# Six-axis spot welding robot, with its gun

**Who needs it and why**
- Car body plants and the line builders who equip them. The robot stands beside the line and welds panels held in jigs, three shifts a day.

**Targets**
- Payload 165 kg at the tool flange, gun included
- Reach 2,651 mm from the vertical axis to the wrist centre
- No dead sector round the base
- Base, shoulder and elbow turn at 90°/s or more
- Returns to a point within ±0.3 mm
- C-shaped gun: 3 kN at the electrodes, set afresh for each spot; opens 100 mm; reaches 230 mm in from a panel's edge
- At most 1,500 kg with the gun, moved by crane

**What it must fit**
- Existing floor plates: eight M20 anchors, at ±320 x ±285 and ±270 x ±335 mm from the vertical axis
- Tool face to ISO 9409-1-125-6-M10
- Electrode caps to ISO 5821, 16 mm, taper 1:10
- Controller (200 V, three-phase) and weld inverter (500 V, 1 kHz), each in its own cabinet
- Plant cooling water at 4 bar

**Surroundings**
- Weld spatter and dripping water

**Keeping it running**
- When power fails, nothing drops and no axis loses count of its position. Routine upkeep must not lose the count either.
- The lines over the wrist will wear. They must be changeable without disturbing those in the rest of the arm.

**Volume and money**
- 1,500 a year
- Works cost below €38,000, without the cabinets

**Our shop and suppliers**
- We machine, grind, weld, cut and form sheet, coat and assemble. Foundries, forges, moulders, extruders, gear and spring makers, heat treaters and drive makers supply us.

**Design reasoning**

**What 165 kg does at 2.65 m**

I start with the links. The shoulder stands 285 mm ahead of the vertical axis and 650 above the floor. The lower arm is 1,150 long, and the wrist centre lies 1,225 along and 250 above the elbow, which is 1,250 in a straight line. With the lower arm leaning 76° forward, reach is 285 + 1,150 × sin 76° + 1,250 = 2,651 mm.

There the payload, taken at the flange 225 mm further out, loads the shoulder with 165 × 9.81 × 2.59 = 4.2 kN m. The links and the gun's overhang bring that to about 9.7 kN m by my estimate. At 90°/s a 4,000 rpm motor allows a ratio of 267 at most, so a bare shoulder would need 9,700 / 267 = 36 N m from its motor all day. One 3.7 kW motor of 23.5 N m suits the base and the elbow. The cost aim speaks for buying one size for all three, so the shoulder gets help.

A gas spring is compact, but it loses pressure and has to be checked. I choose two nested coil springs in a cast can, which rocks on the turret and pulls a crank of 110 mm on the lower arm. Together they give about 200 N/mm. At full lean they are squeezed by 262 mm: 52 kN × 0.11 m = 5.7 kN m. The outer wire then sees about 740 MPa, and the spring maker must confirm its life at three shifts a day. With the arm upright the pull passes 9 mm from the shoulder's axis, so the help fades as the lean does.

**Six drives, two motor sizes**

One arc minute at the base is 0.77 mm at the wrist, so planetary gearheads with several minutes of play are out. All six axes get cycloidal reducers, whose own angular-contact bearings carry the joints; the bend axis has a ball bearing on its far side as well.

- Base: ratio 170. The payload's inertia is 165 × 2.88² = 1,370 kg m²; with as much again for the arm, 7.8 kN m reaches 90°/s in about 0.55 s.
- Shoulder: ratio 255. 23.5 × 255 × 0.85 = 5.1 kN m without pauses, where I estimate that the worst pose asks 4.9. A ratio of 210 would give only 4.2. The balancer pulls to one side and tilts the reducer's bearings with an estimated 8.3 kN m, and the peak of the base axis adds 6.7. I take bearings for 15 kN m, with nothing to spare. That they hold isn't shown: the tilt must be worked out before the reducer is ordered, and a higher figure calls for a bigger one.
- Elbow: ratio 201, 4.0 kN m continuous. The payload at the flange asks 165 × 9.81 × 1.48 = 2.4, and forearm and wrist about 1.2 by my estimate, so its centre may lie some 250 mm ahead of the flange.
- Wrist: three 1.3 kW motors. Roll and bend are allowed 921 N m, which carries 165 kg at 0.57 m from the bend axis, or 344 mm ahead of the flange. Twist is allowed 490 N m, or 165 kg at 0.30 m off its axis.

The wrist motors could sit at the wrist, with short gear trains. Their 30 kg would then add about 0.34 kN m at the elbow and sit in the spatter. I put them behind the forearm, close to the elbow's axis, and drive through three nested shafts with tubes of 65, 40 and 20 mm. The price is coupled axes, which the controller corrects, and more gears and seals.

**A full circle with a hard stop**

A fixed stop 30 mm wide against a dog of 32 would cost about 11° of the circle. Instead the turret's dog lays a pivoted toggle over to one cheek or the other of its block, so the base turns 180° both ways.

All lines of arm and gun rise through the hollow base axis, in a tube of 97 mm bore, to a mast on the turret. The half turn is spread over 630 mm: 286° a metre, in weld and servo cables of a grade that bears 360. The screened encoder cables and the hoses twist as much, and their makers have yet to say whether they bear it. The nested shafts fill the forearm, so the welding lines run outside it, in a U inside a sheet sleeve.

**The gun**

With the transformer on the floor, the full welding current would have to cross six joints in heavy cooled cables. On the gun it costs 30 kg of payload, but the weld power then comes up the arm at 500 V and 70 A. Water goes to each electrode in a circuit of its own.

An air cylinder is cheaper than a servo, but a new force for each spot means waiting for a new pressure. I take a 1.5 kW servo, gears of 28 to 44 teeth and a ball screw of 10 mm lead: 2π × 4.9 × 1.57 / 0.010 = 4.8 kN before friction, and I count on 3.6. The ram opens the gun to 117 mm.

The C-arm is cast brass, as it both conducts and carries the force. Its spine is 69 mm deep and 48 thick, and sees about 3,600 × 297 / 38,000 = 28 MPa. The copper horn that it holds, 45 across, is the tighter place: 3,600 × 130 / 8,900 = 53 MPa. Soft copper would not last at that, so alloy and temper are still to be chosen for fatigue. Both poles are insulated from the frame with phenolic laminate, so that no weld current passes the ball screw or the robot.

**Castings, plate and bar at 1,500 a year**

Base, turret, lower arm and elbow housing are hollow and curved. Welded from plate they would take hours of fitting each. At this volume patterns pay back and dies don't, so they are sand-cast: the base in cast iron, the other three in ductile iron. Casting asks for draft, for cores with openings to stand in, and for 3 mm of stock on machined faces.

Forearm and bend body are sand-cast aluminium, since their weight counts at the shoulder. The forearm's tube is 152 mm across with a 12 mm wall. The payload bends it with at most 165 × 9.81 × 1.25 = 2.0 kN m, which gives 12 MPa. Even the elbow's peak of 7.8 kN m would give only 46, and A356 yields at about 80 as cast, so it is sized for stiffness. Spur gears are hobbed and case-hardened; mitre gears are bought. Brackets are laser-cut steel, and the gun's frame is milled aluminium plate located by dowels.

**Building it and keeping it running**

The base comes first, with cable tube, stop and reducer, then the turret. Shoulder, lower arm and balancer follow. The can is closed in a press; later, three M12 bolts in its tail jack the piston up while the link pin goes in or out. Wrist and forearm are built as a unit and bolted to the elbow housing, then come the wrist motors, the gun, the lines and the covers.

The welding lines part at a coupling under the forearm, so the worn stretch is changed by itself. Two battery packs, each behind its own diode, back up the arm's six encoders; one can be changed while the other holds the count. The gun's encoder counts turns without a battery.

**Check against the brief**

- Payload: not shown yet, even at the flange. I estimate that 165 kg asks 4.4 kN m of the shoulder with the forearm level and 4.9 with the arm thrown over backward. Its drive lifts 23.5 × 255 × 0.85 = 5.1 without pauses. That is only 4% above my estimate, so the load must be worked out from the masses of the parts before the ratio is ordered. The elbow carries 165 kg without pauses only while its centre lies within some 250 mm of the flange. At the flange itself it needs only 2.4 + 1.2 = 3.6 kN m, of the 4.0 that its drive gives.
- Reach: met, 2,651 mm. Full circle: met, ±180°.
- Speed: met by the gearing, 110°/s on base and elbow and 94 on the shoulder; the torque left near 4,000 rpm is to be tested.
- Repeatability: to be tested.
- Electrode force: 3.6 kN by calculation, with friction to be tested. Opening: met, 117 mm. Depth: met, 612 − 350 = 262 mm.
- Mass: I budgeted 1,200 kg and the pieces add up to about 1,340. That is inside 1,500, to be weighed. Lifting by crane is missed: threads on the turret take three M16 eyebolts, of 700 kg each in a straight pull. Slung at 45° they bear only 500 each, and they won't share 1,340 evenly, so bigger eyebolts and lugs must be worked out from the centre of mass.
- Floor plates, tool face, caps and electrical supplies: met, with eight 22 mm holes at the anchors' places, six M10 threads on a 125 mm circle, 16 mm caps on 1:10 shanks, 200 V motors and a 500 V, 1 kHz transformer. Cooling at 4 bar: to be tested.
- Power failure: every motor has a spring-applied brake, and an encoder that keeps its count without mains power. The shoulder's brake is to be tested at the worst pose. No brake's holding torque is set yet; each must be worked out for its axis and agreed with the motor maker. The count survives a battery change, and a change of the wrist lines too. That change would cut off a battery's backup, and the gun would have to be zeroed again, so its encoder does without one, at some extra cost.
- Wrist lines: met as to changing them, missed as to their bends. They and the loop past the elbow bend tighter than cable makers advise at the ends of travel, and wear there. Cracked 500 V cables beside water can kill, so both loops must be laid out anew to the makers' radii, though they may stand out further. The wrist lines will still wear, so the weld inverter must be checked to cut out on an earth fault.
- Spatter and water: to be tested. Lip seals, wipers on the ram and its stop rod, and covers serve this.
- Cost: not costed, so €38,000 isn't shown; parts and hours must be priced. Two motor sizes for six axes, the spring balancer and sand castings serve it.

**What comes next**

The model that follows has neither bigger lifting points nor new loops yet. All four points hold up its release.

1. Size the lifting points.
2. Lay out both loops, and check the inverter's earth-fault cut-out.
3. Work out the shoulder's load and the tilt on its bearings, then order its ratio and size.
4. Settle the brakes' torque, the life of springs and horn, the twist of encoder cables and hoses, and the cost.

design.py (build123d, millimetres) builds the pieces and their assembly, and ends with product, the parts list, where each made piece names the folder of its shop programs. Its other words: bodies: what moves as one, the first standing still; joins: how the copies of a body hold; joints: a tree, each at 0 in the pose drawn; stops: copies that meet at the end of a range; loops: pins that close a linkage; couples: gears, screws, belts and cables; followers: pushed along until they touch; springs: their two ends; order: each copy with the way it comes from, and how far; show: about six seconds of the product at work; stands: false if it is held, hung or bolted down; mounted: what a wall, door or bench holds; pushed: stays until it is moved on; yearly: how many are made in a year; spec: the ratings, loads, sizes and flows of such a product; drives: what moves each axis; tools: tool points with their payload; harnesses: wires and cables with their ends, holds and runs, cut to length; tolerances: datums, sizes and fits that matter, by piece. Part 1 of 6:

FILE: design.py
"""Six-axis spot welding robot, 165 kg payload and 2651 mm reach, with a C-type servo gun.

Sizes stand in the frame of the link that they belong to. Round pieces are built along their own z.
"""
import functools
import math
from typing import NamedTuple

from build123d import *


# ---------------------------------------------------------------- kinds of feature

CUT = Mode.SUBTRACT
AXES = {"X": Vector(1, 0, 0), "Y": Vector(0, 1, 0), "Z": Vector(0, 0, 1)}
CENTRE = (0, 0)
STOCK = 3  # left on cast faces that are machined
DRAFT = 1.5
LEAD_IN = 0.8
EDGE_BREAK = 0.4  # of cut edges that a hand meets
RING_FLOAT = 0.2  # between a bearing's ring and the lip, spacer or sleeve that shuts it in, so that the screwed faces always close first
TAPER = 0.1  # 1:10, of caps, shanks and adapter
PITCH = {3: 0.5, 4: 0.7, 5: 0.8, 6: 1, 8: 1.25, 10: 1.5, 12: 1.75, 16: 2, 20: 2.5, 24: 3}
CLEARANCE = {3: 3.4, 4: 4.5, 5: 5.5, 6: 6.6, 8: 9, 10: 11, 12: 13.5, 16: 17.5, 20: 22}  # ISO 273
HEAD = {3: (5.5, 2.5), 4: (7, 3), 5: (8.5, 4), 6: (10, 5), 8: (13, 6), 10: (16, 8), 12: (18, 10), 16: (24, 14), 20: (30, 17)}  # ISO 4762: head, key


def polar(radius, angle, centre=CENTRE):
    return centre[0] + radius * math.cos(math.radians(angle)), centre[1] + radius * math.sin(math.radians(angle))


def ring(d, count, start=0, centre=CENTRE):
    return [polar(d / 2, start + 360 * k / count, centre) for k in range(count)]


def grid(us, vs):
    return [(u, v) for u in us for v in vs]


def clusters(angles, rows):
    """Groups of screws between a reducer's cranks; a row is (radius, angles from the group's middle)."""
    return [polar(radius, angle + off) for angle in angles for radius, offs in rows for off in offs]


def face(way, level, spot=CENTRE):
    """A place on the face that looks toward way ("-Y") at that level; spot gives the two other coordinates, in the order x, y, z."""
    axis, (u, v) = way[1], spot
    origin = {"X": (level, u, v), "Y": (u, level, v), "Z": (u, v, level)}[axis]
    return Plane(origin, x_dir=AXES["Y" if axis == "X" else "X"], z_dir=AXES[axis] * (1 if way[0] == "+" else -1)).location


def faces_at(way, level, spots):
    return [face(way, level, spot) for spot in spots]


class Holes(NamedTuple):
    """Like holes, each sunk from its place along -z. Kinds: through, blind, flat, reamed, taper, tapped, tapped through."""
    places: list
    d: float
    depth: float
    kind: str = "through"
    fine: float = 0

    @property
    def pitch(self):
        return self.fine or PITCH[self.d]

    @property
    def drilled(self):
        """Diameter and depth of the drill that goes before a tap."""
        return round(self.d - self.pitch + 0.01, 1), self.depth + 2 * self.pitch

    def within(self, frame):
        return self._replace(places=[frame.inverse() * place for place in self.places])


class Screws(NamedTuple):
    """Like socket screws of one link, placed under their heads. grip: what they pass; sink: the counterbore; through: a wall that is tapped right through."""
    name: str
    link: str
    places: list
    size: int
    length: int
    grip: float
    sink: float = 0
    through: float = 0

    @property
    def clear(self):
        bores = Holes([place * Pos(0, 0, self.sink) for place in self.places], math.ceil(HEAD[self.size][0] + 1.5), self.sink, "flat")
        return [bores] * bool(self.sink) + [Holes(self.places, CLEARANCE[self.size], self.grip)]

    @property
    def tapped(self):
        mouths = [place * Pos(0, 0, -self.grip) for place in self.places]
        if self.through:
            return Holes(mouths, self.size, self.through, "tapped through")
        return Holes(mouths, self.size, self.length - self.grip + 2 * PITCH[self.size], "tapped")

    def within(self, frame):
        return self._replace(places=[frame.inverse() * place for place in self.places])


class Pins(NamedTuple):
    """Pull dowels of the gun, placed on the joint that they cross. They are driven in through a plate of that thickness, whose holes are reamed to a slip fit."""
    places: list
    plate: float
    d, slip, length, sunk = 8, 8.03, 24, 10

    @property
    def blind(self):
        return Holes(self.places, self.d, self.sunk + 1, "reamed")

    @property
    def through(self):
        return Holes([place * Pos(0, 0, self.plate) for place in self.places], self.slip, self.plate, "reamed")


def zeroing_hole(place):
    """One of a pair across a joint: a two-pin gauge drops into both when the axis stands at its zero."""
    return Holes([place], 6, 6, "blind")


class Seat(NamedTuple):
    """A machined round face of a casting, placed on its floor: a bore of some depth, or an open face. hole: what is open in its middle."""
    floor: Location
    d: float
    depth: float = 0
    hole: float = 0
    lead_in: float = LEAD_IN


class Round(NamedTuple):
    """A turned section. Each side is (z, step, step, ...), where a step is (diameter, up to z), or (diameter, diameter, up to z) for a cone."""
    outside: tuple
    inside: tuple = ()
    edge: float = 0.5

    @property
    def ends(self):
        return self.outside[0], self.outside[-1][-1]

    def side(self, inner):
        """The corners (radius, z) of one side, with the outer ones chamfered."""
        z, *steps = (self.inside or (self.ends[0], (0, self.ends[1]))) if inner else self.outside
        far, corners, chamfered = 1000 if inner else -1000, [], []
        for step in steps:
            corners += [p for p in ((step[0] / 2, z), (step[-2] / 2, step[-1])) if p not in corners[-1:]]
            z = step[-1]
        for a, b, c in zip([(far, corners[0][1]), *corners], corners, [*corners[1:], (far, z)]):
            back, on = Vector(a) - Vector(b), Vector(c) - Vector(b)
            if b[0] and back.normalized().cross(on.normalized()).Z * (1 if inner else -1) > 0.95:
                size = min(self.edge, 0.4 * back.length, 0.4 * on.length)
                chamfered += [(b[0] + size * way.X, b[1] + size * way.Y) for way in (back.normalized(), on.normalized())]
            else:
                chamfered.append(b)
        return chamfered


class Gear(NamedTuple):
    """Involute teeth of 20 degrees, from z to z."""
    module: float
    teeth: int
    start: float
    end: float

    @property
    def tip(self):
        return self.module * (self.teeth + 2)

    @property
    def backlash(self):
        return 0.06 * self.module

    def distance(self, other):
        return self.module * (self.teeth + other.teeth) / 2


class Key(NamedTuple):
    """A DIN 6885 A key on the +x side of a shaft, with its middle at z. Its twin, if it has one, lies opposite."""
    width: float
    height: float
    sunk: float
    length: float
    shaft: float = 0
    z: float = 0
    twin: bool = False

    def on(self, shaft, z, twin=False):
        return self._replace(shaft=shaft, z=z, twin=twin)

    @property
    def sides(self):
        return [Rot(0, 0, angle) for angle in (0, 180)[:1 + self.twin]]

    @property
    def place(self):
        return Pos(self.shaft / 2 - self.sunk, 0, self.z)

    @property
    def places(self):
        return [side * self.place for side in self.sides]

    @property
    def reach(self):
        return self.shaft / 2 - self.sunk + self.height + 0.3


class Strip(NamedTuple):
    """Sheet with parallel bends: the corners of its middle line seen along axis, from start to end along that axis."""
    axis: str
    line: list
    start: float
    end: float
    thickness: float = 6
    radius: float = 10


class Shell(NamedTuple):
    """Rolled sheet about z, which spans that angle evenly about +x."""
    d: float
    angle: float
    start: float
    end: float
    thickness: float = 2


class Bearing(NamedTuple):
    title: str
    bore: float
    d: float
    width: float
    snap_ring: tuple = ()  # ISO 464: from the bearing's face to the ring's seat, thickness, outside
    balls: float = 0  # their diameter, where they alone locate a shaft


class Motor(NamedTuple):
    """A servo motor: flange face at z = 0, shaft toward -z, sockets toward +x. stack: where flange, stator, brake and encoder end. plug: the power socket's thread."""
    title: str
    kg: float
    side: float
    pilot: float
    circle: float
    screw: int
    shaft: float
    shaft_length: float
    centre_screw: int
    key: Key
    stack: tuple
    plug: int = 23

    def screws(self, place):
        return [place * Pos(*spot, self.stack[0]) for spot in ring(self.circle, 4, 45)]

    @property
    def sockets(self):
        """Mouths of the power and the encoder socket."""
        return (self.side / 2 + 22, 0, self.stack[1] - 28), (0.34 * self.side + 18, 0, self.stack[3] - 24)


class Reducer(NamedTuple):
    """A cycloidal reducer, placed on its carrier's face, with z running back through it. body, flange and chamber: diameter, from z, to z."""
    title: str
    kg: float
    ratio: float
    place: Location
    carrier: float
    length: float
    bore: float
    body: tuple
    flange: tuple
    chamber: tuple = ()  # in the carrier, for an input gear that has its own bearings


class Clamp(NamedTuple):
    """A lined saddle clamp: foot on z = 0, bundle along y."""
    bore: float
    height: float
    span: float
    width: float = 28
    foot: float = 4

    def screws(self, *places):
        return [place * Pos(side * self.span / 2, 0, self.foot) for place in places for side in (-1, 1)]


# ---------------------------------------------------------------- skeleton and pose

SHOULDER = (285, 650)  # axis 2: ahead of axis 1, above the floor
ARM_LENGTH = 1150
FOREARM_OFFSET = 250
FOREARM_LENGTH = 1225
FLANGE_DISTANCE = 225

LEAN = -41  # of the lower arm, forward from upright
RISE = 23  # of the forearm, above level
DIP = 23  # of the flange, below the forearm's line

BASE = TURRET = Location()
ARM = TURRET * Pos(SHOULDER[0], 0, SHOULDER[1]) * Rot(0, LEAN, 0)
UPPER = ARM * Pos(0, 0, ARM_LENGTH) * Rot(0, -LEAN - RISE, 0)
WRIST_CENTRE = Pos(FOREARM_LENGTH, 0, FOREARM_OFFSET)
WRIST = UPPER * WRIST_CENTRE
FORK = WRIST * Rot(0, DIP, 0)
GUN = FORK * Pos(FLANGE_DISTANCE, 0, 0)

ELBOW = (0, ARM_LENGTH)  # on the lower arm
FOREARM_LINE = (0, FOREARM_OFFSET)  # on the upper arm
ALONG_FOREARM = face("+X", 0, FOREARM_LINE)
ALONG_X, ALONG_Y, AGAINST_Y = face("+X", 0), face("+Y", 0), face("-Y", 0)

# Screws are of class 12.9, tightened as 8.8 in aluminium and copper. Those that turn with a shaft, the set screws and the ball nut are locked with anaerobic adhesive
# The flat joints and the threads of the gear rooms are closed with liquid gasket

# ---------------------------------------------------------------- bought drives

KEY_8, KEY_6_LONG, KEY_6_TWIN, KEY_6, KEY_5 = Key(8, 7, 4, 40), Key(6, 6, 3.5, 28), Key(6, 6, 3.5, 18), Key(6, 6, 3.5, 14), Key(5, 5, 3, 16)
MOTOR_SHOULDER = 5  # the shaft's shoulder stands out of the flange face
MAIN_MOTOR = Motor("AC servo motor 200 V 3.7 kW, wound for 4000 rpm, 23.5 N m at 28 A rated, 65 N m peak, with 24 V brake and absolute encoder", 23, 180, 114.3, 200, 12, 28, 60, 8, KEY_8.on(28, -34), (18, 165, 225, 275), 40)
WRIST_MOTOR = Motor("AC servo motor 200 V 1.3 kW, wound for 4000 rpm, 8.3 N m at 10 A rated, 23 N m peak, with 24 V brake and absolute encoder", 10, 130, 110, 145, 8, 22, 44, 6, KEY_6_LONG.on(22, -26), (12, 160, 212, 262))
GUN_MOTOR = Motor("AC servo motor 200 V 1.5 kW, 4.9 N m rated, 14.7 N m peak, with 24 V brake and absolute encoder that counts turns without a battery", 6.5, 100, 95, 115, 6, 16, 40, 6, KEY_5.on(16, -29), (10, 150, 195, 240))

SWING_REDUCER = Reducer("hollow cycloidal reducer RV-320C, ratio 35.61", 80, 35.61, face("+Z", 150), 300, 125, 136.1, (380, 12, 120), (440, 55, 95), (151, 94.9, 115.1))
# The main bearings size the shoulder's reducer: at full stretch the balancer tilts them with 8.3 kN m, and the peak of axis 1 with 6.7 more.
SHOULDER_REDUCER = Reducer("cycloidal reducer of size RV-700N, ratio 255, main bearings for 15 kN m", 102, 255, face("+Y", -76, SHOULDER), 315, 170, 44, (353, 12, 168), (395, 130, 160))
# the next four are built to the robot maker's order, as are the shoulder's ratio and the bolt pattern of its carrier
ELBOW_REDUCER = Reducer("cycloidal reducer 325 mm, 4100 N m, ratio 201", 48, 201, face("+Y", -265), 245, 125, 44, (282, 10, 118), (325, 30, 65))
ROLL_REDUCER = Reducer("hollow cycloidal reducer 190 mm, 1000 N m, ratio 66", 11, 66, face("-X", 1025, FOREARM_LINE), 140, 85, 60.1, (160, 8, 80), (194, 25, 65), (75, 29.9, 55.1))
BEND_REDUCER = Reducer("cycloidal reducer 212 mm, 1000 N m, ratio 71", 11, 71, face("-Y", -72), 130, 60, 45.1, (160, 8, 58), (212, 32, 52), (61, 19.9, 40.1))
TWIST_REDUCER = Reducer("cycloidal reducer 165 mm, 600 N m, ratio 89", 6, 89, face("-X", 203), 114, 50, 24.1, (130, 6, 48), (165, 13, 43), (41, 17.9, 34.1))

WHEEL_BEARING = Bearing("ball bearing 6824", 120, 150, 16)
EYE_BEARING = Bearing("sealed needle roller bearing NA6908UU", 40, 62, 41)
TRUNNION_BEARING = Bearing("sealed spherical roller bearing BS2-2208-2RS", 40, 80, 28)  # aligns itself as the brackets give
ROLL_BEARING = Bearing("ball bearing 6013 C3", 65, 100, 18)
BEND_TAIL_BEARING = Bearing("ball bearing 6808", 40, 52, 7)
BEND_NOSE_BEARING = Bearing("ball bearing 6209 NR", 45, 85, 19, (5, 1.7, 91.6))
TWIST_BEARING = Bearing("ball bearing 6804", 20, 32, 7, balls=3.5)
MITRE_BEARING = Bearing("needle roller bearing NKI 20/16", 20, 32, 16)
CHEEK_BEARING = Bearing("sealed ball bearing 6819 2RS", 95, 120, 13)
CROSS_BEARING = Bearing("double-row angular ball bearing 3205 NR", 25, 52, 20.6, (3.6, 1.1, 57.9))
COVER_BEARING = Bearing("ball bearing 6802", 15, 24, 5)
SCREW_BEARING = Bearing("double-row angular ball bearing 3304", 20, 52, 22.2)
IDLER_BEARING = Bearing("ball bearing 6201", 12, 32, 10)
RING_PRESS, RING_SLIP = 0.02, 0.02  # outer rings in N7 and in H7 bores: one ring of a bearing is pressed, the other slides home
NEEDLE_PRESS = 0.04  # P7, for the rocking load of the balancer
PILOT_PLAY = 0.02  # H7, for the h7 pilots of bought drives
HUB_PLAY = 0.15  # the lower arm's pilots centre no gear

# clamps open round their bundle; they are drawn shut, in one piece
WELD_CLAMP, TRUNK_CLAMP, MOTOR_CLAMP, BRANCH_CLAMP, HOSE_CLAMP = Clamp(46, 29, 76), Clamp(29, 24, 66), Clamp(22, 20, 56), Clamp(20, 17, 50), Clamp(16, 13, 40)  # the trunk clamp holds both motor bundles
POST = Round((0, (16, 40)), (0, (6.6, 40)))  # lifts a welding clamp over the motor harness
POST_HEIGHT = POST.ends[1]
PLATE = 6  # cable brackets
FIXTURE_HOLE = 6  # large castings are screwed to the machine's plate through these
GREASE_WAY = 7

# A cast dog on the lower arm meets each stop pad head on, and a cast lug stands behind the pad.
PAD_D, PAD_HEIGHT, PAD_FLOOR = 44, 25, 4
DOG_WIDTH, OVERRUN = 60, 1.5  # degrees past the range
STOP_LUG = [(-48, 0), (26, 0, 6), (4, -62, 14), (-118, -108)]  # from the middle of its pad
SHOULDER_RANGE = (-60, 76)
ELBOW_RANGE = (-80, 170)


def abutments(centre, radius, level, angles):
    """The faces of two lugs, for a dog that swings about y between these angles."""
    return [Pos(centre[0], level, centre[1]) * Rot(0, -angle - side * OVERRUN, 0) * Pos(radius, 0, side * (DOG_WIDTH / 2 + PAD_HEIGHT)) * Rot(90 + 90 * side, 0, 0)
            for side, angle in zip((-1, 1), sorted(angles))]


# ---------------------------------------------------------------- base

FOOT_HEIGHT, FOOT_RELIEF = 35, 3
SOLE = [(245, 255, 20), (335, 255, 20), (380, 328, 20), (380, 370, 28), (262, 370, 20), (245, 355, 10)]  # machined, under each foot
FOOT_CORNERS = [(315, 215, 90), (385, 325, 30), (385, 375, 30), (262, 375, 40), (165, 310, 90)]  # one of four feet
BASE_DISC_D = 690
REAR_SHELF = [(-490, -262, 8), (-300, -262), (-300, 180), (-490, 180, 8)]
PEDESTAL = Round((20, (368, 338, 156 + STOCK)), edge=4)
PEDESTAL_ROOM = Round((-30, (334, 304, 120)), edge=12)
DRUM = Shell(660, 162, FOOT_HEIGHT + 2, 310)
DRUM_SEAT_TOP, DRUM_SEAT_WALL = 62, 14
DRUM_GAP = 190  # at the rear, for the cables
TOWER_BACK, TOWER_SIDES, TOWER_WALL = -490, (-140, 170), 11
TOWER_STEPS = [(-374, 360), (-338, 306)]  # front face and height: the turret's nose passes over the lower step
CABLE_WAY = (-88, 88, FOOT_HEIGHT + 1, 116)  # through tower and pedestal
BASE_POCKETS = (205, 300, 20)  # in the underside: from radius, to radius, depth
SHELF_POCKETS = [(-474, -350, y, y + 122, 14) for y in (-230, -94, 42)]
TOWER_FLANGE = 28  # round its mouth, for the connector plate's screws
BASE_RIB, BASE_RIB_ANGLES = [(170, 30), (320, 30), (320, 58), (298, 92, 20), (170, 122)], [corner + side * 11.25 for corner in range(45, 360, 90) for side in (-1, 1)]  # two from the pedestal to each foot
BASE_DRAINS = Holes(faces_at("+Z", FOOT_HEIGHT, ring(510, 8, 225)[:7]), FIXTURE_HOLE, FOOT_HEIGHT - BASE_POCKETS[2])
ANCHOR_SPOTS = grid((-320, 320), (-285, 285)) + grid((-270, 270), (-335, 335))
ANCHOR_HOLES = [Holes(faces_at("+Z", FOOT_HEIGHT, ANCHOR_SPOTS), 40, 1, "flat"), Holes(faces_at("+Z", FOOT_HEIGHT - 1, ANCHOR_SPOTS), CLEARANCE[20], FOOT_HEIGHT - 1)]
FOOT_HOLES = Holes(faces_at("+Z", FOOT_HEIGHT, [spot for x, y in ((275, 285), (362, 317), (303, 357)) for spot in grid((-x, x), (-y, y))]), 12, FOOT_HEIGHT)  # for locating pins and shipping bolts
JACK_SPOTS, EARTH_SPOT = grid((-335, 335), (-340, 340)), (-285, 238)
JACK_SCREWS = Screws("Levelling screw", "base", faces_at("+Z", FOOT_HEIGHT + 11, JACK_SPOTS), 16, 45, 12, through=FOOT_HEIGHT - 1)  # backed off the floor, and locked
EARTH_WASHER = Round((0, (16, 1.6)), (0, (8.4, 1.6)), 0)  # ISO 7089, M8
EARTH_SCREW = Screws("Earth screw", "base", [face("+Z", FOOT_HEIGHT + 0.6, EARTH_SPOT)], 8, 16, 1.6)  # on bare iron, for the cell's earth lead
SPOT_FACES = Holes(faces_at("+Z", FOOT_HEIGHT, [*JACK_SPOTS, EARTH_SPOT]), 32, 1, "flat")
DRUM_PLACES = [Rot(0, 0, side * (DRUM.angle / 2 + 0.2)) for side in (-1, 1)]
DRUM_HOLES = Holes([Rot(0, 0, angle) * face("+X", DRUM.d / 2, (0, 50)) for angle in (-62, 0, 62)], 7, 3)  # between the ribs
DRUM_SCREWS = Screws("Drum screw", "base", [half * hole for half in DRUM_PLACES for hole in DRUM_HOLES.places], 6, 12, DRUM.thickness, through=DRUM_SEAT_WALL + 1)
DRUM_STRAP = Shell(DRUM.d + 2 * DRUM.thickness, 8, DRUM.start, DRUM.end)  # over the front seam: welded to the left half, screwed to the right one
STRAP_HOLES = Holes([Rot(0, 0, -2.2) * face("+X", DRUM_STRAP.d / 2, (0, z)) for z in (80, 185, 290)], 5, 3)
STRAP_SCREWS = Screws("Strap screw", "base", STRAP_HOLES.places, 4, 8, DRUM_STRAP.thickness, through=DRUM.thickness + 1)
BASE_PAD = 42
BASE_WELD_CLAMP, BASE_TRUNK_CLAMP = Pos(-262, -40, BASE_PAD) * Rot(0, 0, -90), Pos(-232, 46, BASE_PAD) * Rot(0, 0, -90)
BASE_CLAMP_SCREWS = Screws("Base clamp screw", "base", WELD_CLAMP.screws(BASE_WELD_CLAMP) + TRUNK_CLAMP.screws(BASE_TRUNK_CLAMP), 6, 16, 4)

RIM_GROOVE = (104.1, 366.2, 369.2)  # diameter, from z, to z: the rim goes on warm, and its bead snaps in here
CABLE_TUBE = Round((141, (150, 149), (105, RIM_GROOVE[1]), (RIM_GROOVE[0], RIM_GROOVE[2]), (105, 372)), (141, (109, 97, 149), (97, 366), (97, 101, 372)))
TUBE_SCREWS = Screws("Tube screw", "base", faces_at("+Z", 149, ring(124, 4, 45)), 6, 16, 8)
TUBE_RIM = Round((366, (120, 384)), (366, (105.4, 104.2, 368), (104.2, 369), (105.1, 372), (99, 375), (99, 103, 380), (103, 113, 384)))  # the cables glide over it
BASE_SEATS = [Seat(face("+Z", 156), 346, hole=294), Seat(SWING_REDUCER.place, SWING_REDUCER.carrier + PILOT_PLAY, 6, 144), Seat(face("+Z", 141), 150.1, 9, 108)]
BASE_BORE = 110

# Axis 1 takes its grease through the deck; the old grease leaves at the foot of the pin ring, through carrier, base and a hose to a plug on the connector plate
DRAIN_TURN, DRAIN_RADIUS, DRAIN_LEVEL = Rot(0, 0, 120), 120, 197
DRAIN_THREAD = Holes([DRAIN_TURN * SWING_REDUCER.place * Pos(DRAIN_RADIUS, 0)], 10, 30, "tapped through", 1)
DRAIN_WAYS = [Holes([DRAIN_THREAD.places[0] * face("-Z", 0)], 9, 52, "blind"), Holes([DRAIN_TURN * face("+X", SWING_REDUCER.carrier / 2, (0, DRAIN_LEVEL))], 8, SWING_REDUCER.carrier / 2 - DRAIN_RADIUS)]
DRAIN_FITTING, DRAIN_FITTING_PLACE = Round((-7, (10, 0), (14, 16, 3), (16, 22)), (-7, (6, 22)), 0.3), DRAIN_THREAD.places[0] * face("-Z", -DRAIN_THREAD.depth)

# Axis 1 stops on a toggle, which the turret's dog lays over to either cheek of its block, a degree past the half turn
STOP_FACE, STOP_BLOCK_FRONT, TOGGLE_FLOOR = -337, -299, -321
STOP_BLOCK = [(-76, 185, 4), (76, 185, 4), (76, 276, 4), (-76, 276, 4)]
STOP_BLOCK_SCREWS = Screws("Stop block screw", "base", faces_at("+X", -312, grid((-61, 61), (202, 250))), 12, 40, 25, 13, through=17)
STOP_FACE_FOOT = 180
TOGGLE_PIVOT, TOGGLE_LENGTH, TOGGLE_WIDTH, TOGGLE_THICKNESS, TOGGLE_THROW = (0, 215), 82, 30, 19.8, 30
TOGGLE_PLACE = face("+X", TOGGLE_FLOOR, TOGGLE_PIVOT) * Rot(0, 0, 90 - TOGGLE_THROW)
TOGGLE_BOLT = Round((-15, (12, 0), (15.95, 20), (24, 31)))
TOGGLE_THREAD, TOGGLE_BORE = Holes([TOGGLE_PLACE], 12, TOGGLE_FLOOR - STOP_FACE, "tapped through"), Holes([face("+Z", TOGGLE_THICKNESS)], 16, TOGGLE_THICKNESS, "reamed")
SWING_DOG, SWING_DOG_FOOT = (220, 324, -16, 16, 5), 279

CONNECTOR_PLATE = [(-232, 38, 3), (164, 38, 3), (158, 352, 14), (-128, 352, 14), (-132, 180), (-232, 180, 5)]
PANEL = 5
CONNECTOR_PLATE_BACK = TOWER_BACK - PANEL
CONNECTOR_SCREWS = Screws("Connector plate screw", "base", faces_at("-X", CONNECTOR_PLATE_BACK, grid((-121, 151), (60, 195, 330))), 6, 16, PANEL)
SOCKET_SPOTS = [(-45, 275), (40, 275), (110, 215)]  # encoders, main motors, wrist motors
SOCKET_WINDOW = (36, 86)  # Han 16 B panel cut-out
SOCKET_HOLES = grid((-16, 16), (-51.5, 51.5))
SOCKET_SCREWS = Screws("Socket screw", "base", [face("-X", CONNECTOR_PLATE_BACK - 5, (y + u, z + v)) for y, z in SOCKET_SPOTS for u, v in SOCKET_HOLES], 4, 10, 5, through=PANEL)
MEDIA_SPOT, MEDIA_WINDOW, MEDIA_HOLES = (-35, 100), (116, 86), grid((-50, 50), (-50, 50))  # coupling for water, air and weld power
MEDIA_SCREWS = Screws("Coupling screw", "base", [face("-X", CONNECTOR_PLATE_BACK - 7, (MEDIA_SPOT[0] + u, MEDIA_SPOT[1] + v)) for u, v in MEDIA_HOLES], 5, 12, 7, through=PANEL)
DRAIN_PORT = Holes([face("-X", CONNECTOR_PLATE_BACK, (100, 75))], 16, PANEL, "tapped through", 1.5)
DRAIN_UNION = Round((-22, (14, -8), (16, 0), (21, 12)), (-22, (6, 2), (10, 12)), 0.3)
DRAIN_PLUG = Holes([face("+Z", DRAIN_UNION.ends[1])], 10, 10, "tapped through", 1)

BATTERY_BOX = Strip("X", [(-258, FOOT_HEIGHT + 1), (-231, FOOT_HEIGHT + 1), (-231, 179), (-142, 179)], TOWER_BACK + 1, -256, 2, 3)
BOX_SCREWS = Screws("Battery box screw", "base", faces_at("+Z", FOOT_HEIGHT + 2, [(-465, -247), (-365, -247)]), 6, 12, 2)
BOARD_SIZE, BOARD_HOLES, BOARD_LIFT = (64, 44, 1.6), grid((-27, 27), (-17, 17)), 8
BOARD_PLACE = face("+X", TOWER_BACK + BOARD_LIFT, (-186, 142))
BOARD_POSTS = Holes([BOARD_PLACE * Pos(*spot, -BOARD_LIFT) for spot in BOARD_HOLES], 3, PANEL, "tapped through")
BOARD_SCREWS = Screws("Board screw", "base", [BOARD_PLACE * Pos(*spot, BOARD_SIZE[2]) for spot in BOARD_HOLES], 3, 6, BOARD_SIZE[2])
BATTERY_PLACES = faces_at("+X", TOWER_BACK, [(-186, 82), (-186, 56)])
BATTERY_SCREWS = Screws("Battery screw", "base", [place * Pos(x, 0, 3) for place in BATTERY_PLACES for x in (-33, 33)], 3, 8, 3, through=PANEL)
BATTERY_WAY = Holes([face("-Y", TOWER_SIDES[0], (-425, 150))], 20, 32)
GROMMET = Round((-31, (20, 22, -28), (20.3, -2.6), (26, 0)), (-31, (15, 0)))

# ---------------------------------------------------------------- axis 1 and turret

SWING_CARRIER_SCREWS = Screws("Swing carrier screw", "base", faces_at("+Z", 254, ring(240, 12, 15)), 16, 130, 104, 21, through=31)
SWING_CASE_SPOTS, DRIVER_WAY = ring(412, 16), 26  # a cored hole in the base under each screw
SWING_CASE_SCREWS = Screws("Swing case screw", "turret", faces_at("-Z", 205, SWING_CASE_SPOTS), 12, 60, 40)
SWING_WHEEL_TEETH, SWING_PINION_TEETH = Gear(2.5, 105, 291, 311), Gear(2.5, 22, -76, -52)
SWING_INPUT = Round((225, (136, 245), (150, 265), (136, 279), (172, 291), (130, 321), (120.02, 337)), (225, (108, 337)))
SWING_WHEEL = Round((291, (SWING_WHEEL_TEETH.tip, 311)), (291, (130, 311)))
SWING_WHEEL_SCREWS = Screws("Swing wheel screw", "swing input", faces_at("+Z", 304, ring(152, 9)), 6, 25, 13, 7, through=12)
SWING_WHEEL_PULLERS = Holes(faces_at("+Z", 311, ring(210, 3)), 8, 20, "tapped through")
SWING_PINION = Round((-76, (SWING_PINION_TEETH.tip, -52), (46, -MOTOR_SHOULDER)), (-76, (MAIN_MOTOR.shaft, -MOTOR_SHOULDER)))
DECK = 365
SWING_MOTOR_ANGLE = 120
SWING_MOTOR_SPOT = polar(SWING_WHEEL_TEETH.distance(SWING_PINION_TEETH), SWING_MOTOR_ANGLE)
SWING_MOTOR = face("+Z", DECK, SWING_MOTOR_SPOT) * Rot(0, 0, SWING_MOTOR_ANGLE - 90)
SWING_ROTOR = SWING_MOTOR * Rot(0, 0, 90 + 180 / SWING_PINION_TEETH.teeth)
SWING_MOTOR_SCREWS = Screws("Swing motor screw", "turret", MAIN_MOTOR.screws(SWING_MOTOR), 12, 35, 18)
LARGE_WASHER, SMALL_WASHER = Round((-5, (40, 0)), (-5, (9, 0))), Round((-4, (30, 0)), (-4, (6.6, 0)))
SWING_PINION_SCREW = Screws("Swing pinion screw", "swing rotor", [SWING_ROTOR * face("-Z", -81)], 8, 35, 21)
TUBE_SEAL, TUBE_SEAL_TOP = (105, 130, 12), 353
SWING_PAD_D, DECK_PAD_D = 222, 100

TURRET_DISC = Round((245 - STOCK, (448, 456, 305), (456, 476, 315), (670, 668, 331), (668, 660, 335), (590, 560, 345), (480, 440, DECK - 8)), edge=0.5)
TURRET_PARTING = 315
TURRET_ROOM = (368, 320)  # for the wheel: diameter, ceiling
TURRET_NOSE = [(250, -125), (366, -45, 25), (366, 45, 25), (250, 125)]
BARREL_D, BARREL_FACE = 410, -68
RING_D, RING_SIDES = 480, (25, 57)
BARREL_BORE, RING_BORE, RING_FLOOR = 378, 410, 39
RING_FOOT = [(76, 325), (290, 325), (290, 400, 50), (400, 490), (110, 620), (76, 560, 60)]
RING_FOOT_POCKET = [(100, 374, 12), (225, 374, 25), (225, 435, 25), (170, 452, 100), (100, 512, 8)]  # the wall in front of it takes the twist of balancer and axis 1
LIFTING_LUG = [(255, 860), (325, 860), (322, 946, 8), (258, 946, 8)]
SHOULDER_STOP_RADIUS, SHOULDER_STOP_LEVEL, SHOULDER_DOG_ANGLE = 234, -40, 61
SHOULDER_STOPS = abutments(SHOULDER, SHOULDER_STOP_RADIUS, SHOULDER_STOP_LEVEL, [SHOULDER_DOG_ANGLE - lean for lean in SHOULDER_RANGE])
SHOULDER_DOG_END = face("+Y", SHOULDER_STOP_LEVEL + PAD_D / 2 - 2 - STOCK, polar(SHOULDER_STOP_RADIUS, SHOULDER_DOG_ANGLE))  # on the lower arm
TRUNNION = (-250, 690)
BALANCER_PLANE = -150
BRACKET_GAP, BRACKET_FACE = 180, 210  # from the balancer's plane
OUTER_BRACKET = [(-225, 405, 20), (8, 405, 15), (8, 605, 40), (-262, 790, 62), (-335, 670, 62), (-285, 500, 150)]
OUTER_BRACKET_FOOT = [(-222, 325), (-290, 325), (-298, 360, 30), (-356, 410, 20), (-356, 460), (-332, 460), (-318, 432, 30), (-240, 372, 40)]
OUTER_GUSSET, OUTER_GUSSETS_AT = [(-140, 340), (-270, 340), (-340, 430), (-340, 585), (-270, 462, 150)], (-146, -62)  # under the can
OUTER_RIB = [(-26, 548, 6), (2, 548, 6), (2, 601, 34), (-150, 705, 6), (-166, 682, 6), (-26, 586, 12)]  # along the bracket's front edge
INNER_BRACKET = [(-305, 325), (-155, 325), (-172, 752, 60), (-322, 752, 60)]
INNER_GUSSET, INNER_GUSSETS_AT = [(40, 325), (124, 325), (124, 585, 20), (40, 640)], (-306, -226)
GUSSET, GUSSET_SHELVES = 16, (450, 552)  # thickness; the levels of two webs between the inner gussets
TURRET_PLATE_FACE = BALANCER_PLANE - BRACKET_FACE - 6
TURRET_PLATE = [(-205, 428, 8), (10, 428), (25, 372, 8), (140, 372, 8), (140, 448, 8), (45, 452), (30, 538, 8), (-205, 538, 8)]
TURRET_PLATE_SPOTS = [(-135, 522), (-45, 522), (-135, 446)]
TURRET_PLATE_SCREWS = Screws("Turret plate screw", "turret", faces_at("-Y", TURRET_PLATE_FACE - PLATE, TURRET_PLATE_SPOTS), 8, 20, PLATE)
TURRET_WELD_CLAMPS = [face("-Y", TURRET_PLATE_FACE - PLATE, (x, 482)) * Rot(0, 0, -90) for x in (-180, 5)]
TURRET_MOTOR_CLAMP = face("+Y", TURRET_PLATE_FACE, (118, 410)) * Rot(0, 0, -105)
TURRET_CLAMP_SCREWS = Screws("Turret clamp screw", "turret", WELD_CLAMP.screws(*TURRET_WELD_CLAMPS) + MOTOR_CLAMP.screws(TURRET_MOTOR_CLAMP), 6, 10, 4, through=PLATE)
DECK_CLAMPS = DECK_MOTOR_CLAMP, DECK_BRANCH_CLAMP = [Rot(0, 0, angle) * Pos(0, 175, DECK) for angle in (187, -38)]
DECK_CLAMP_SCREWS = Screws("Deck clamp screw", "turret", MOTOR_CLAMP.screws(DECK_MOTOR_CLAMP) + BRANCH_CLAMP.screws(DECK_BRANCH_CLAMP), 6, 16, 4)
# All harnesses rise along axis 1 to a mast on the shoulder ring, so that 630 mm of them take the half turn: 290 degrees a metre
MAST = [(44, 600, 6), (70, 600, 6), (70, 700, 40), (54, 770, 40), (54, 810, 6), (-66, 810, 6), (-66, 776, 6), (-10, 770, 30), (44, 715, 40)]
MAST_FACE, MAST_LEVEL = RING_SIDES[0] - PLATE, 794
MAST_SCREWS = Screws("Mast screw", "turret", faces_at("-Y", MAST_FACE, [polar(230, angle, SHOULDER) for angle in (171, 189)]), 8, 20, PLATE)
MAST_WELD_CLAMP, MAST_TRUNK_CLAMP = face("-Y", MAST_FACE, (-15, MAST_LEVEL)), face("+Y", RING_SIDES[0], (8, MAST_LEVEL)) * Rot(0, 0, 180)
MAST_CLAMP_SCREWS = Screws("Mast clamp screw", "turret", WELD_CLAMP.screws(MAST_WELD_CLAMP) + TRUNK_CLAMP.screws(MAST_TRUNK_CLAMP), 6, 10, 4, through=PLATE)
GUSSET_CLAMP = face("-X", -320, (78, 560))
GUSSET_CLAMP_SCREWS = Screws("Gusset clamp screw", "turret", WELD_CLAMP.screws(GUSSET_CLAMP), 6, 16, 4)
SHOULDER_STOP_SCREWS = Screws("Shoulder stop screw", "turret", [place * Pos(0, 0, PAD_FLOOR) for place in SHOULDER_STOPS], 8, 20, PAD_FLOOR)
BRACKET_TOPS = [face("+Z", z, (TRUNNION[0], BALANCER_PLANE + side * (BRACKET_GAP + 14))) for side, z in ((-1, 768), (1, 754))]
LIFTING_THREADS = Holes([face("+Z", LIFTING_LUG[-1][1], (290, 41)), *BRACKET_TOPS], 16, 31, "tapped")  # for three eyebolts DIN 580 M16, of 700 kg each
USER_PADS, USER_PAD_FACE = [((-150, 628), 90), ((-195, 580), 130)], BALANCER_PLANE - BRACKET_FACE - 8  # for a user's fittings: middle, length
USER_THREADS = Holes(faces_at("-Y", USER_PAD_FACE, [(x + side * (length / 2 - 20), z) for (x, z), length in USER_PADS for side in (-1, 1)]), 8, 14, "tapped")
RIB_THREADS = USER_THREADS._replace(places=faces_at("-Y", USER_PAD_FACE, [(-12, 562), (-30, 606)]))
NOSE_THREADS = Holes(faces_at("-Z", TURRET_PARTING, grid((335,), (-30, 30))), 16, 47, "tapped through")  # for the shipping bracket
TURRET_NIPPLES = Holes(faces_at("+Z", DECK, [(-150, -5), (125, -110)]), 10, 46, "tapped through", 1)
TURRET_RIM_HOLES = Holes(faces_at("+Z", 335, [polar(312, angle) for angle in (45, 90, 135, 200, 225, 315)]), FIXTURE_HOLE, 20)
TURRET_WEB_HOLES = Holes(faces_at("+Y", 58, [(270, 922), (130, 400), (205, 400), (-260, 400)]), FIXTURE_HOLE, 35)
TURRET_SEATS = [
    Seat(face("-Z", 245), 460, hole=374), Seat(face("-Z", 272), SWING_REDUCER.body[0] + PILOT_PLAY, 27, 360), Seat(face("-Z", 337), WHEEL_BEARING.d + RING_SLIP, 17, 112),
    Seat(face("-Z", 341), 140, 4, 112), Seat(face("-Z", TUBE_SEAL_TOP), TUBE_SEAL[1], TUBE_SEAL[2], 112),
    Seat(SWING_MOTOR, SWING_PAD_D + 2, hole=108), Seat(SWING_MOTOR * Pos(0, 0, -6), MAIN_MOTOR.pilot + PILOT_PLAY, 6, 70),
    *[Seat(place, 112) for place in DECK_CLAMPS], *[Seat(place, 40) for place in TURRET_NIPPLES.places],
    Seat(face("+Y", RING_SIDES[1], SHOULDER), RING_D + 6, hole=RING_BORE - 6), Seat(face("+Y", RING_FLOOR, SHOULDER), RING_BORE, RING_SIDES[1] - RING_FLOOR, BARREL_BORE),
    *[Seat(face("-Y", TURRET_PLATE_FACE, spot), 40) for spot in TURRET_PLATE_SPOTS],
    *[seat for way, side in (("-Y", -1), ("+Y", 1)) for seat in (Seat(face(way, BALANCER_PLANE + side * BRACKET_FACE, TRUNNION), 124, hole=44), Seat(face(way, BALANCER_PLANE + side * (BRACKET_GAP - 1), TRUNNION), 50, 31, 50))],
]

# ---------------------------------------------------------------- axis 2

ALONG_SHOULDER = face("+Y", 0, SHOULDER)
MOTOR_BASE = Round((50, (RING_BORE - 0.2, RING_SIDES[1]), (RING_D, RING_D - 2, 78), (423, 420, 104), (420, 398, 113), (398, 270, 117), (258, 255, 130)), edge=0.5)
# its two pilots are finished in one set-up, and hold the input gear within 0.04 of the reducer's axis
MOTOR_BASE_SEATS = [Seat(face("-Z", 84), SHOULDER_REDUCER.flange[0] + 2, 34, 347), Seat(face("-Z", 98), SHOULDER_REDUCER.body[0] + PILOT_PLAY, 14, 108), Seat(face("+Z", 97), MAIN_MOTOR.pilot + PILOT_PLAY, 33, 115)]
MOTOR_BASE_SCREWS = Screws("Motor base screw", "turret", faces_at("+Y", 77, ring(446, 20, 0, SHOULDER)), 12, 40, 20, 1)
RING_HOLES = Holes([MOTOR_BASE_SCREWS.tapped.places[k] for k in range(-1, 8)], MOTOR_BASE_SCREWS.tapped.drilled[0], RING_SIDES[1] - RING_SIDES[0])  # between the lugs their drill runs through
MOTOR_BASE_NIPPLES = Holes(faces_at("+Y", MOTOR_BASE.ends[1], ring(226, 2, 90, SHOULDER)), 10, 32, "tapped through", 1)
SHOULDER_CASE_SCREWS = Screws("Shoulder case screw", "turret", faces_at("-Y", 54, ring(374, 24, 7.5, SHOULDER)), 12, 45, 30)
SHOULDER_MOTOR = face("+Y", MOTOR_BASE.ends[1], SHOULDER) * Rot(0, 0, 180)
SHOULDER_MOTOR_SCREWS = Screws("Shoulder motor screw", "turret", MAIN_MOTOR.screws(SHOULDER_MOTOR), 12, 35, 18)
INPUT_TIP = 14  # of an input gear, behind its reducer's face
SHOULDER_INPUT_SCREW = Screws("Shoulder input screw", "shoulder rotor", [SHOULDER_REDUCER.place * face("-Z", INPUT_TIP)], 8, 150, 132)
# three groups of six round the carrier; the third stands to both sides of the link pin's bridge
SHOULDER_CARRIER_SPOTS = clusters((-10, -130), [(140, (-18, -6, 6, 18)), (112, (-8, 8))]) + clusters((58,), [(140, (-6, 6)), (112, (0,))]) + clusters((128,), [(143, (-11, 0, 11))])
SHOULDER_CARRIER_SCREWS = Screws("Shoulder carrier screw", "lower arm", faces_at("-Y", -100, SHOULDER_CARRIER_SPOTS), 16, 50, 24, 17)

# ---------------------------------------------------------------- balancer: z along the rod from the trunnions, y along the trunnions

CRANK = polar(110, 172)  # the link pin on the lower arm
LINK_PIN_AT = (ARM * Pos(CRANK[0], BALANCER_PLANE, CRANK[1])).position
TRUNNION_AT = Vector(TRUNNION[0], BALANCER_PLANE, TRUNNION[1])
BALANCER = Plane(TRUNNION_AT, x_dir=AXES["Y"].cross(LINK_PIN_AT - TRUNNION_AT), z_dir=LINK_PIN_AT - TRUNNION_AT).location
ROD_HOME = 426  # trunnions to eye, with the rod right in
ROD_OUT = (LINK_PIN_AT - TRUNNION_AT).length - ROD_HOME
ROD = BALANCER * Pos(0, 0, ROD_OUT)
CAN_MOUTH, CAN_TAIL, CAN_BOSS = 150, -308, 176
TRUNNION_FLOOR = CAN_BOSS - TRUNNION_BEARING.width
CAN_SKIN = [(0, CAN_TAIL - STOCK), (62, CAN_TAIL - STOCK), (150, -284, 45), (153, 108, 10), (166, 118, 6), (166, CAN_MOUTH + STOCK), (0, CAN_MOUTH + STOCK)]
CAN_ROOM = [(0, -370), (24, -368), (24, -290), (60, -290, 20), (140, -272, 25), (141, 230), (0, 234)]
CAN_SEATS = [Seat(face("+Z", CAN_MOUTH), 340, hole=280), Seat(face("+Z", CAN_MOUTH - 8), 286, 8, 280), Seat(face("-Z", CAN_TAIL), 150, hole=46), Seat(face("-Z", -288), 54, 20, 54),
             *[seat for way, side in (("-Y", -1), ("+Y", 1)) for seat in (Seat(face(way, side * CAN_BOSS), 120), Seat(face(way, side * TRUNNION_FLOOR), TRUNNION_BEARING.d - NEEDLE_PRESS, TRUNNION_BEARING.width),
                                                                            Seat(face(way, side * (TRUNNION_FLOOR - 1)), 72, 1, lead_in=0))]]
CAN_PAD = face("-X", -160, (0, -70))
CAN_EYE_THREAD = Holes([CAN_PAD], 12, 20, "tapped through")  # for an eyebolt
FRONT_PLATE = Round((CAN_MOUTH - 6, (285.9, CAN_MOUTH), (332, 330, 170), (130, 100, 190)), edge=0.5)
FRONT_PLATE_SEATS = [Seat(face("-Z", 191), 72, 47, 72)]
FRONT_PLATE_SCREWS = Screws("Front plate screw", "can", faces_at("+Z", 165, ring(308, 12, 15)), 10, 30, 15, 5)
CAN_VENTS = Holes(faces_at("+Z", 170, ring(200, 3)), FIXTURE_HOLE, 26)
CAN_DRAINS = Holes(faces_at("-Z", -306, ring(190, 3)), FIXTURE_HOLE, 28)
# The can is closed in a press, and the eye then keeps its front plate captive. Three M12 bolts in the tail jack the piston up while the link pin goes in or out.
JACKING_THREADS = Holes(faces_at("-Z", CAN_TAIL, ring(170, 3, 60)), 12, 26, "tapped through")
GUIDE_RING = Round((138, (82, 144), (72.1, 190)), (138, (60.3, 190)))
TAIL_CAP = Round((CAN_TAIL - 8, (112, CAN_TAIL), (53.95, -270)), (CAN_TAIL - 8, (12.5, -302), (33, -270)))
TAIL_CAP_SCREWS = Screws("Tail cap screw", "can", faces_at("-Z", CAN_TAIL - 8, ring(88, 4, 45)), 8, 20, 8, through=18)
GUIDE_TUBE = Round((-302, (33.05, -269.5), (34.9, -120)), (-302, (16, -120)), 1)
PISTON_FACE = -245
PISTON = Round((-267, (200, 268, -257), (268, PISTON_FACE), (148, -235), (84, -215)), (-267, (43, -237), (60.1, -215)), 1)
PISTON_BUSH = Round((-267, (43.08, -239)), (-267, (35.1, -239)))
ROD_TUBE = Round((-237, (60, 320)), (-237, (44, 320)), 0)
ROD_PLUG = Round((300, (43.8, 320), (46, 60, 327), (60, 336), (27, 340), (30, 371)))  # bevelled for a butt weld through the whole wall; M30 x 2
EYE_OUTLINE = [(-30, 336), (30, 336), (30, 380, 30), (46, 400, 30), (46, ROD_HOME + 46, 45), (-46, ROD_HOME + 46, 45), (-46, 400, 30), (-30, 380, 30)]
EYE_WIDTH = 38
EYE_THREAD = Holes([face("-Z", 336)], 30, 39, "tapped", 2)
EYE_SCREW = Screws("Eye lock screw", "rod", [face("+X", 30, (0, 362))], 6, 25, 15)
# The springs are hot-coiled to opposite hands, shot-peened and pre-set.
OUTER_SPRING, INNER_SPRING = (32, 274, 5.75), (24, 200, 8.25)  # wire, outside, active coils
SPRING_FREE = 549
SPRING_GRADE = "61SiCr7, 1650 MPa"
SPRING_FITTED = FRONT_PLATE.ends[0] - PISTON_FACE - ROD_OUT
TRUNNION_PLACES = [face(way, BALANCER_PLANE, TRUNNION) for way in ("-Y", "+Y")]
TRUNNION_FLOAT = 0.6  # between each pin's shoulder and its bearing
TRUNNION_PIN = Round((TRUNNION_FLOOR + 1, (39.98, CAN_BOSS + TRUNNION_FLOAT), (49.98, BRACKET_FACE), (104, BRACKET_FACE + 14)), (TRUNNION_FLOOR + 1, (0, BRACKET_FACE + 6), (54, BRACKET_FACE + 14)), 1)
TRUNNION_SCREWS = Screws("Trunnion screw", "turret", [place * Pos(*spot, BRACKET_FACE + 7) for place in TRUNNION_PLACES for spot in ring(80, 4, 45)], 6, 20, 7, 7)
BRIDGE_SIDES, BRIDGE_BOSS_D, CRANK_BOSS_FACE = (-182, -215), 124, -122
LINK_PLACE = face("-Y", 0, CRANK)
LINK_PIN = Round((86, (39.96, 170.5 + RING_FLOAT), (49.94, 215), (92, 222)), edge=1)
LINK_NIPPLE = Holes([face("+Z", LINK_PIN.ends[1])], 10, 8, "tapped", 1)
LINK_GREASE_WAY, LINK_CROSS_WAY = Holes(LINK_NIPPLE.places, GREASE_WAY, 74, "blind"), Holes([face("+X", 20, (0, 150))], 3, 19)  # to the oil hole of the inner ring
LINK_SPACER = Round((122, (46, 129.5)), (122, (40.1, 129.5)))
LINK_SCREWS = Screws("Link pin screw", "lower arm", faces_at("-Y", -222, ring(72, 6, 0, CRANK)), 6, 20, 7)

# ---------------------------------------------------------------- lower arm: z from shoulder to elbow

HUB_D, HUB_FACE, HUB_RIM, HUB_FLOOR, HUB_POCKET_D = 410, -70, -168, -112, 344
HEAD_D, HEAD_FACE, HEAD_RIM, HEAD_FLOOR, HEAD_POCKET_D = 320, -260, -352, -300, 250

ARM_PARTING, ARM_WALL, ARM_HOLLOW = -272, 14, (95, 972)  # wall and hollow
# The back is relieved toward its inner edge, so that it clears the balancer until the rear stop pad is pressed right in
ARM_ROWS = [  # z, back, front, outer side, inner side, outer bevel, inner bevel, relief
    (-70, -40, 180, -160, -90, 24, 18, 0), (40, -30, 213, -212, -92, 34, 20, 0), (150, -20, 231, -268, -98, 46, 24, 0), (260, -14, 235, -302, -108, 52, 28, 10),
    (370, -24, 223, -318, -121, 52, 30, 28), (480, -54, 200, -325, -134, 50, 30, 32), (590, -84, 174, -329, -147, 48, 30, 32), (700, -102, 150, -332, -159, 46, 30, 28),
    (810, -112, 133, -335, -177, 44, 30, 14), (900, -118, 126, -338, -206, 40, 26, 0), (990, -127, 130, -342, -244, 28, 18, 0), (1110, -150, 150, -349, -280, 14, 10, 0)]
ROD_SWEEP = [(-230, -230), (-82, -230), (-60, 0), (-60, 230), (-230, 230)]  # the hub's rim is open here
BRIDGE_ROOT = (62, 205)
ARM_WINDOW = ((25, 545), 124, 62)  # in the outer side: middle, length, width
ARM_CORE_HOLES = [(95, 330), (10, 770)]  # in the inner side
ARM_CORE_HOLE_D = 80
ELBOW_STOP_RADIUS, ELBOW_STOP_LEVEL = 242, -170
HEAD_RIB, HEAD_RIB_ANGLES = (36, 134, -7, 7), (30, 150, 270)  # between the groups of screws
HARNESS_X = -55
LOWER_PLATE_FACE, UPPER_PLATE_FACE = -328, -346
LOWER_PLATE = [(-105, 290, 8), (55, 290, 8), (85, 412, 8), (-105, 412, 8)]
UPPER_PLATE = [(-5, 660, 8), (58, 660, 8), (48, 985, 8), (-105, 985, 8), (-105, 805, 8), (-30, 790, 20)]
LOWER_PLATE_SPOTS, UPPER_PLATE_SPOTS = [(42, 310), (62, 394)], [(32, 682), (28, 820), (25, 955)]
LOWER_PLATE_SCREWS = Screws("Lower plate screw", "lower arm", faces_at("-Y", LOWER_PLATE_FACE - PLATE, LOWER_PLATE_SPOTS), 8, 16, PLATE)
UPPER_PLATE_SCREWS = Screws("Upper plate screw", "lower arm", faces_at("-Y", UPPER_PLATE_FACE - PLATE, UPPER_PLATE_SPOTS), 8, 16, PLATE)
ARM_WELD_CLAMPS = [face("-Y", level - PLATE - POST_HEIGHT, (HARNESS_X, z)) for level, z in ((LOWER_PLATE_FACE, 350), (UPPER_PLATE_FACE, 895))]
ARM_MOTOR_CLAMPS = [face("-Y", level - PLATE, (HARNESS_X, z)) for level, z in ((LOWER_PLATE_FACE, 392), (UPPER_PLATE_FACE, 835))]
ARM_POST_SCREWS = Screws("Arm post screw", "lower arm", WELD_CLAMP.screws(*ARM_WELD_CLAMPS), 6, 50, 44, through=PLATE)
ARM_CLAMP_SCREWS = Screws("Arm clamp screw", "lower arm", MOTOR_CLAMP.screws(*ARM_MOTOR_CLAMPS), 6, 10, 4, through=PLATE)
ELBOW_CARRIER_SCREWS = Screws("Elbow carrier screw", "lower arm", faces_at("-Y", -291, [(x, z + ARM_LENGTH) for x, z in clusters((90, 210, 330), [(102, (-25.5, -8.5, 8.5, 25.5)), (72, (-12, 12))])]), 16, 50, 26, 9)
ARM_NIPPLES = Holes([face("-Y", HUB_FLOOR - 5), face("-Y", HEAD_FLOOR - 6, ELBOW)], 10, 41, "tapped through", 1)
ARM_FIXTURE_HOLES = [Holes([face("+Y", HUB_FACE, polar(186, angle)) for angle in (135, 225)], FIXTURE_HOLE, 48), Holes([face("+Y", -138, ARM_WINDOW[0])], FIXTURE_HOLE, 22),
                     Holes([face("-Y", -316, (62, 340)), face("-Y", -336, (20, 760))], FIXTURE_HOLE, 22)]
ARM_SEATS = [
    Seat(face("+Y", HUB_FACE), 356, hole=309), Seat(face("+Y", -76), SHOULDER_REDUCER.carrier + HUB_PLAY, 6),
    Seat(face("+Y", HEAD_FACE, ELBOW), 322, hole=239), Seat(face("+Y", -265, ELBOW), ELBOW_REDUCER.carrier + HUB_PLAY, 5),
    Seat(face("-Y", BRIDGE_SIDES[1], CRANK), 100, hole=44), Seat(face("-Y", CRANK_BOSS_FACE, CRANK), 50, CRANK_BOSS_FACE - BRIDGE_SIDES[1]), Seat(face("-Y", -84, CRANK), 40, 38, lead_in=0),
    *[Seat(face("-Y", level, spot), 40) for level, spots in ((LOWER_PLATE_FACE, LOWER_PLATE_SPOTS), (UPPER_PLATE_FACE, UPPER_PLATE_SPOTS)) for spot in spots],
    *[Seat(place, 60) for place in ARM_NIPPLES.places], Seat(SHOULDER_DOG_END, 78),
]

# ---------------------------------------------------------------- axis 3 and elbow housing: x from the elbow along the forearm

ELBOW_RING = Round((-200 - STOCK, (408, 408, -168), (372, 340, -140), (340, 270, -112), (252, 248, -105 + STOCK)), edge=4)
GEAR_CASE_BACK, GEAR_CASE_FRONT, GEAR_CASE_D = 195, 330, 300
GEAR_CASE_REAR = [(-144, 378, 40), (-144, 215, 90), (-82, 92, 34), (82, 92, 34), (144, 215, 90), (144, 378, 40)]  # round the three motors
GEAR_ROOM = Round((215, (240, 256, 232), (256, 266, 285), (266, 238, 300), (238, 240, 400)), edge=0)
ELBOW_WEB = [(-70, 170), (205, 335, 30), (318, 300, 20), (318, 150, 40), (120, -105)]
ELBOW_WEB_SIDES = (-172, -138)
APRON = [(76, -122, 5), (130, -122, 70), (200, -25, 120), (212, 60, 100), (212, 125), (198, 125), (198, 60, 86), (186, -20, 106), (123, -108, 56), (76, -108, 5)]  # shields the elbow motor
APRON_END = GEAR_CASE_D / 2
APRON_RIB = [(190, -20), (312, 125), (312, 165), (200, 165)]
TOP_PADS = (262, 302)  # for the user's valves
ELBOW_CASE_SCREWS = Screws("Elbow case screw", "upper arm", faces_at("-Y", -235, ring(304, 16, 11.25)), 12, 55, 35)
ELBOW_RING_THREADS = Holes(faces_at("-Y", -200, ring(368, 16)), 10, 14, "tapped")  # for fixtures and a user's brackets
ELBOW_MOTOR = face("+Y", -105) * Rot(0, 0, 90)
ELBOW_MOTOR_SCREWS = Screws("Elbow motor screw", "upper arm", MAIN_MOTOR.screws(ELBOW_MOTOR), 12, 35, 18)
ELBOW_INPUT_SCREW = Screws("Elbow input screw", "elbow rotor", [ELBOW_REDUCER.place * face("-Z", INPUT_TIP)], 8, 100, 86)
ELBOW_STOPS = abutments(CENTRE, ELBOW_STOP_RADIUS, ELBOW_STOP_LEVEL, [270 - angle for angle in ELBOW_RANGE])
ELBOW_STOP_SCREWS = Screws("Elbow stop screw", "upper arm", [place * Pos(0, 0, PAD_FLOOR) for place in ELBOW_STOPS], 8, 20, PAD_FLOOR)
OUTRIGGER_PLACE = Rot(0, -50, 0) * Pos(255, -180, 0)  # carries the harnesses out past the lower arm
OUTRIGGER = Strip("X", [(-3, 35), (-3, -32), (-300, -32)], -30, 30)
OUTRIGGER_SCREWS = Screws("Outrigger screw", "upper arm", [OUTRIGGER_PLACE * face("-Y", -PLATE, (x, 18)) for x in (-16, 16)], 8, 20, PLATE)
OUTRIGGER_WELD_CLAMP = OUTRIGGER_PLACE * face("+Z", -29, (7, -250)) * Rot(0, 0, -90)
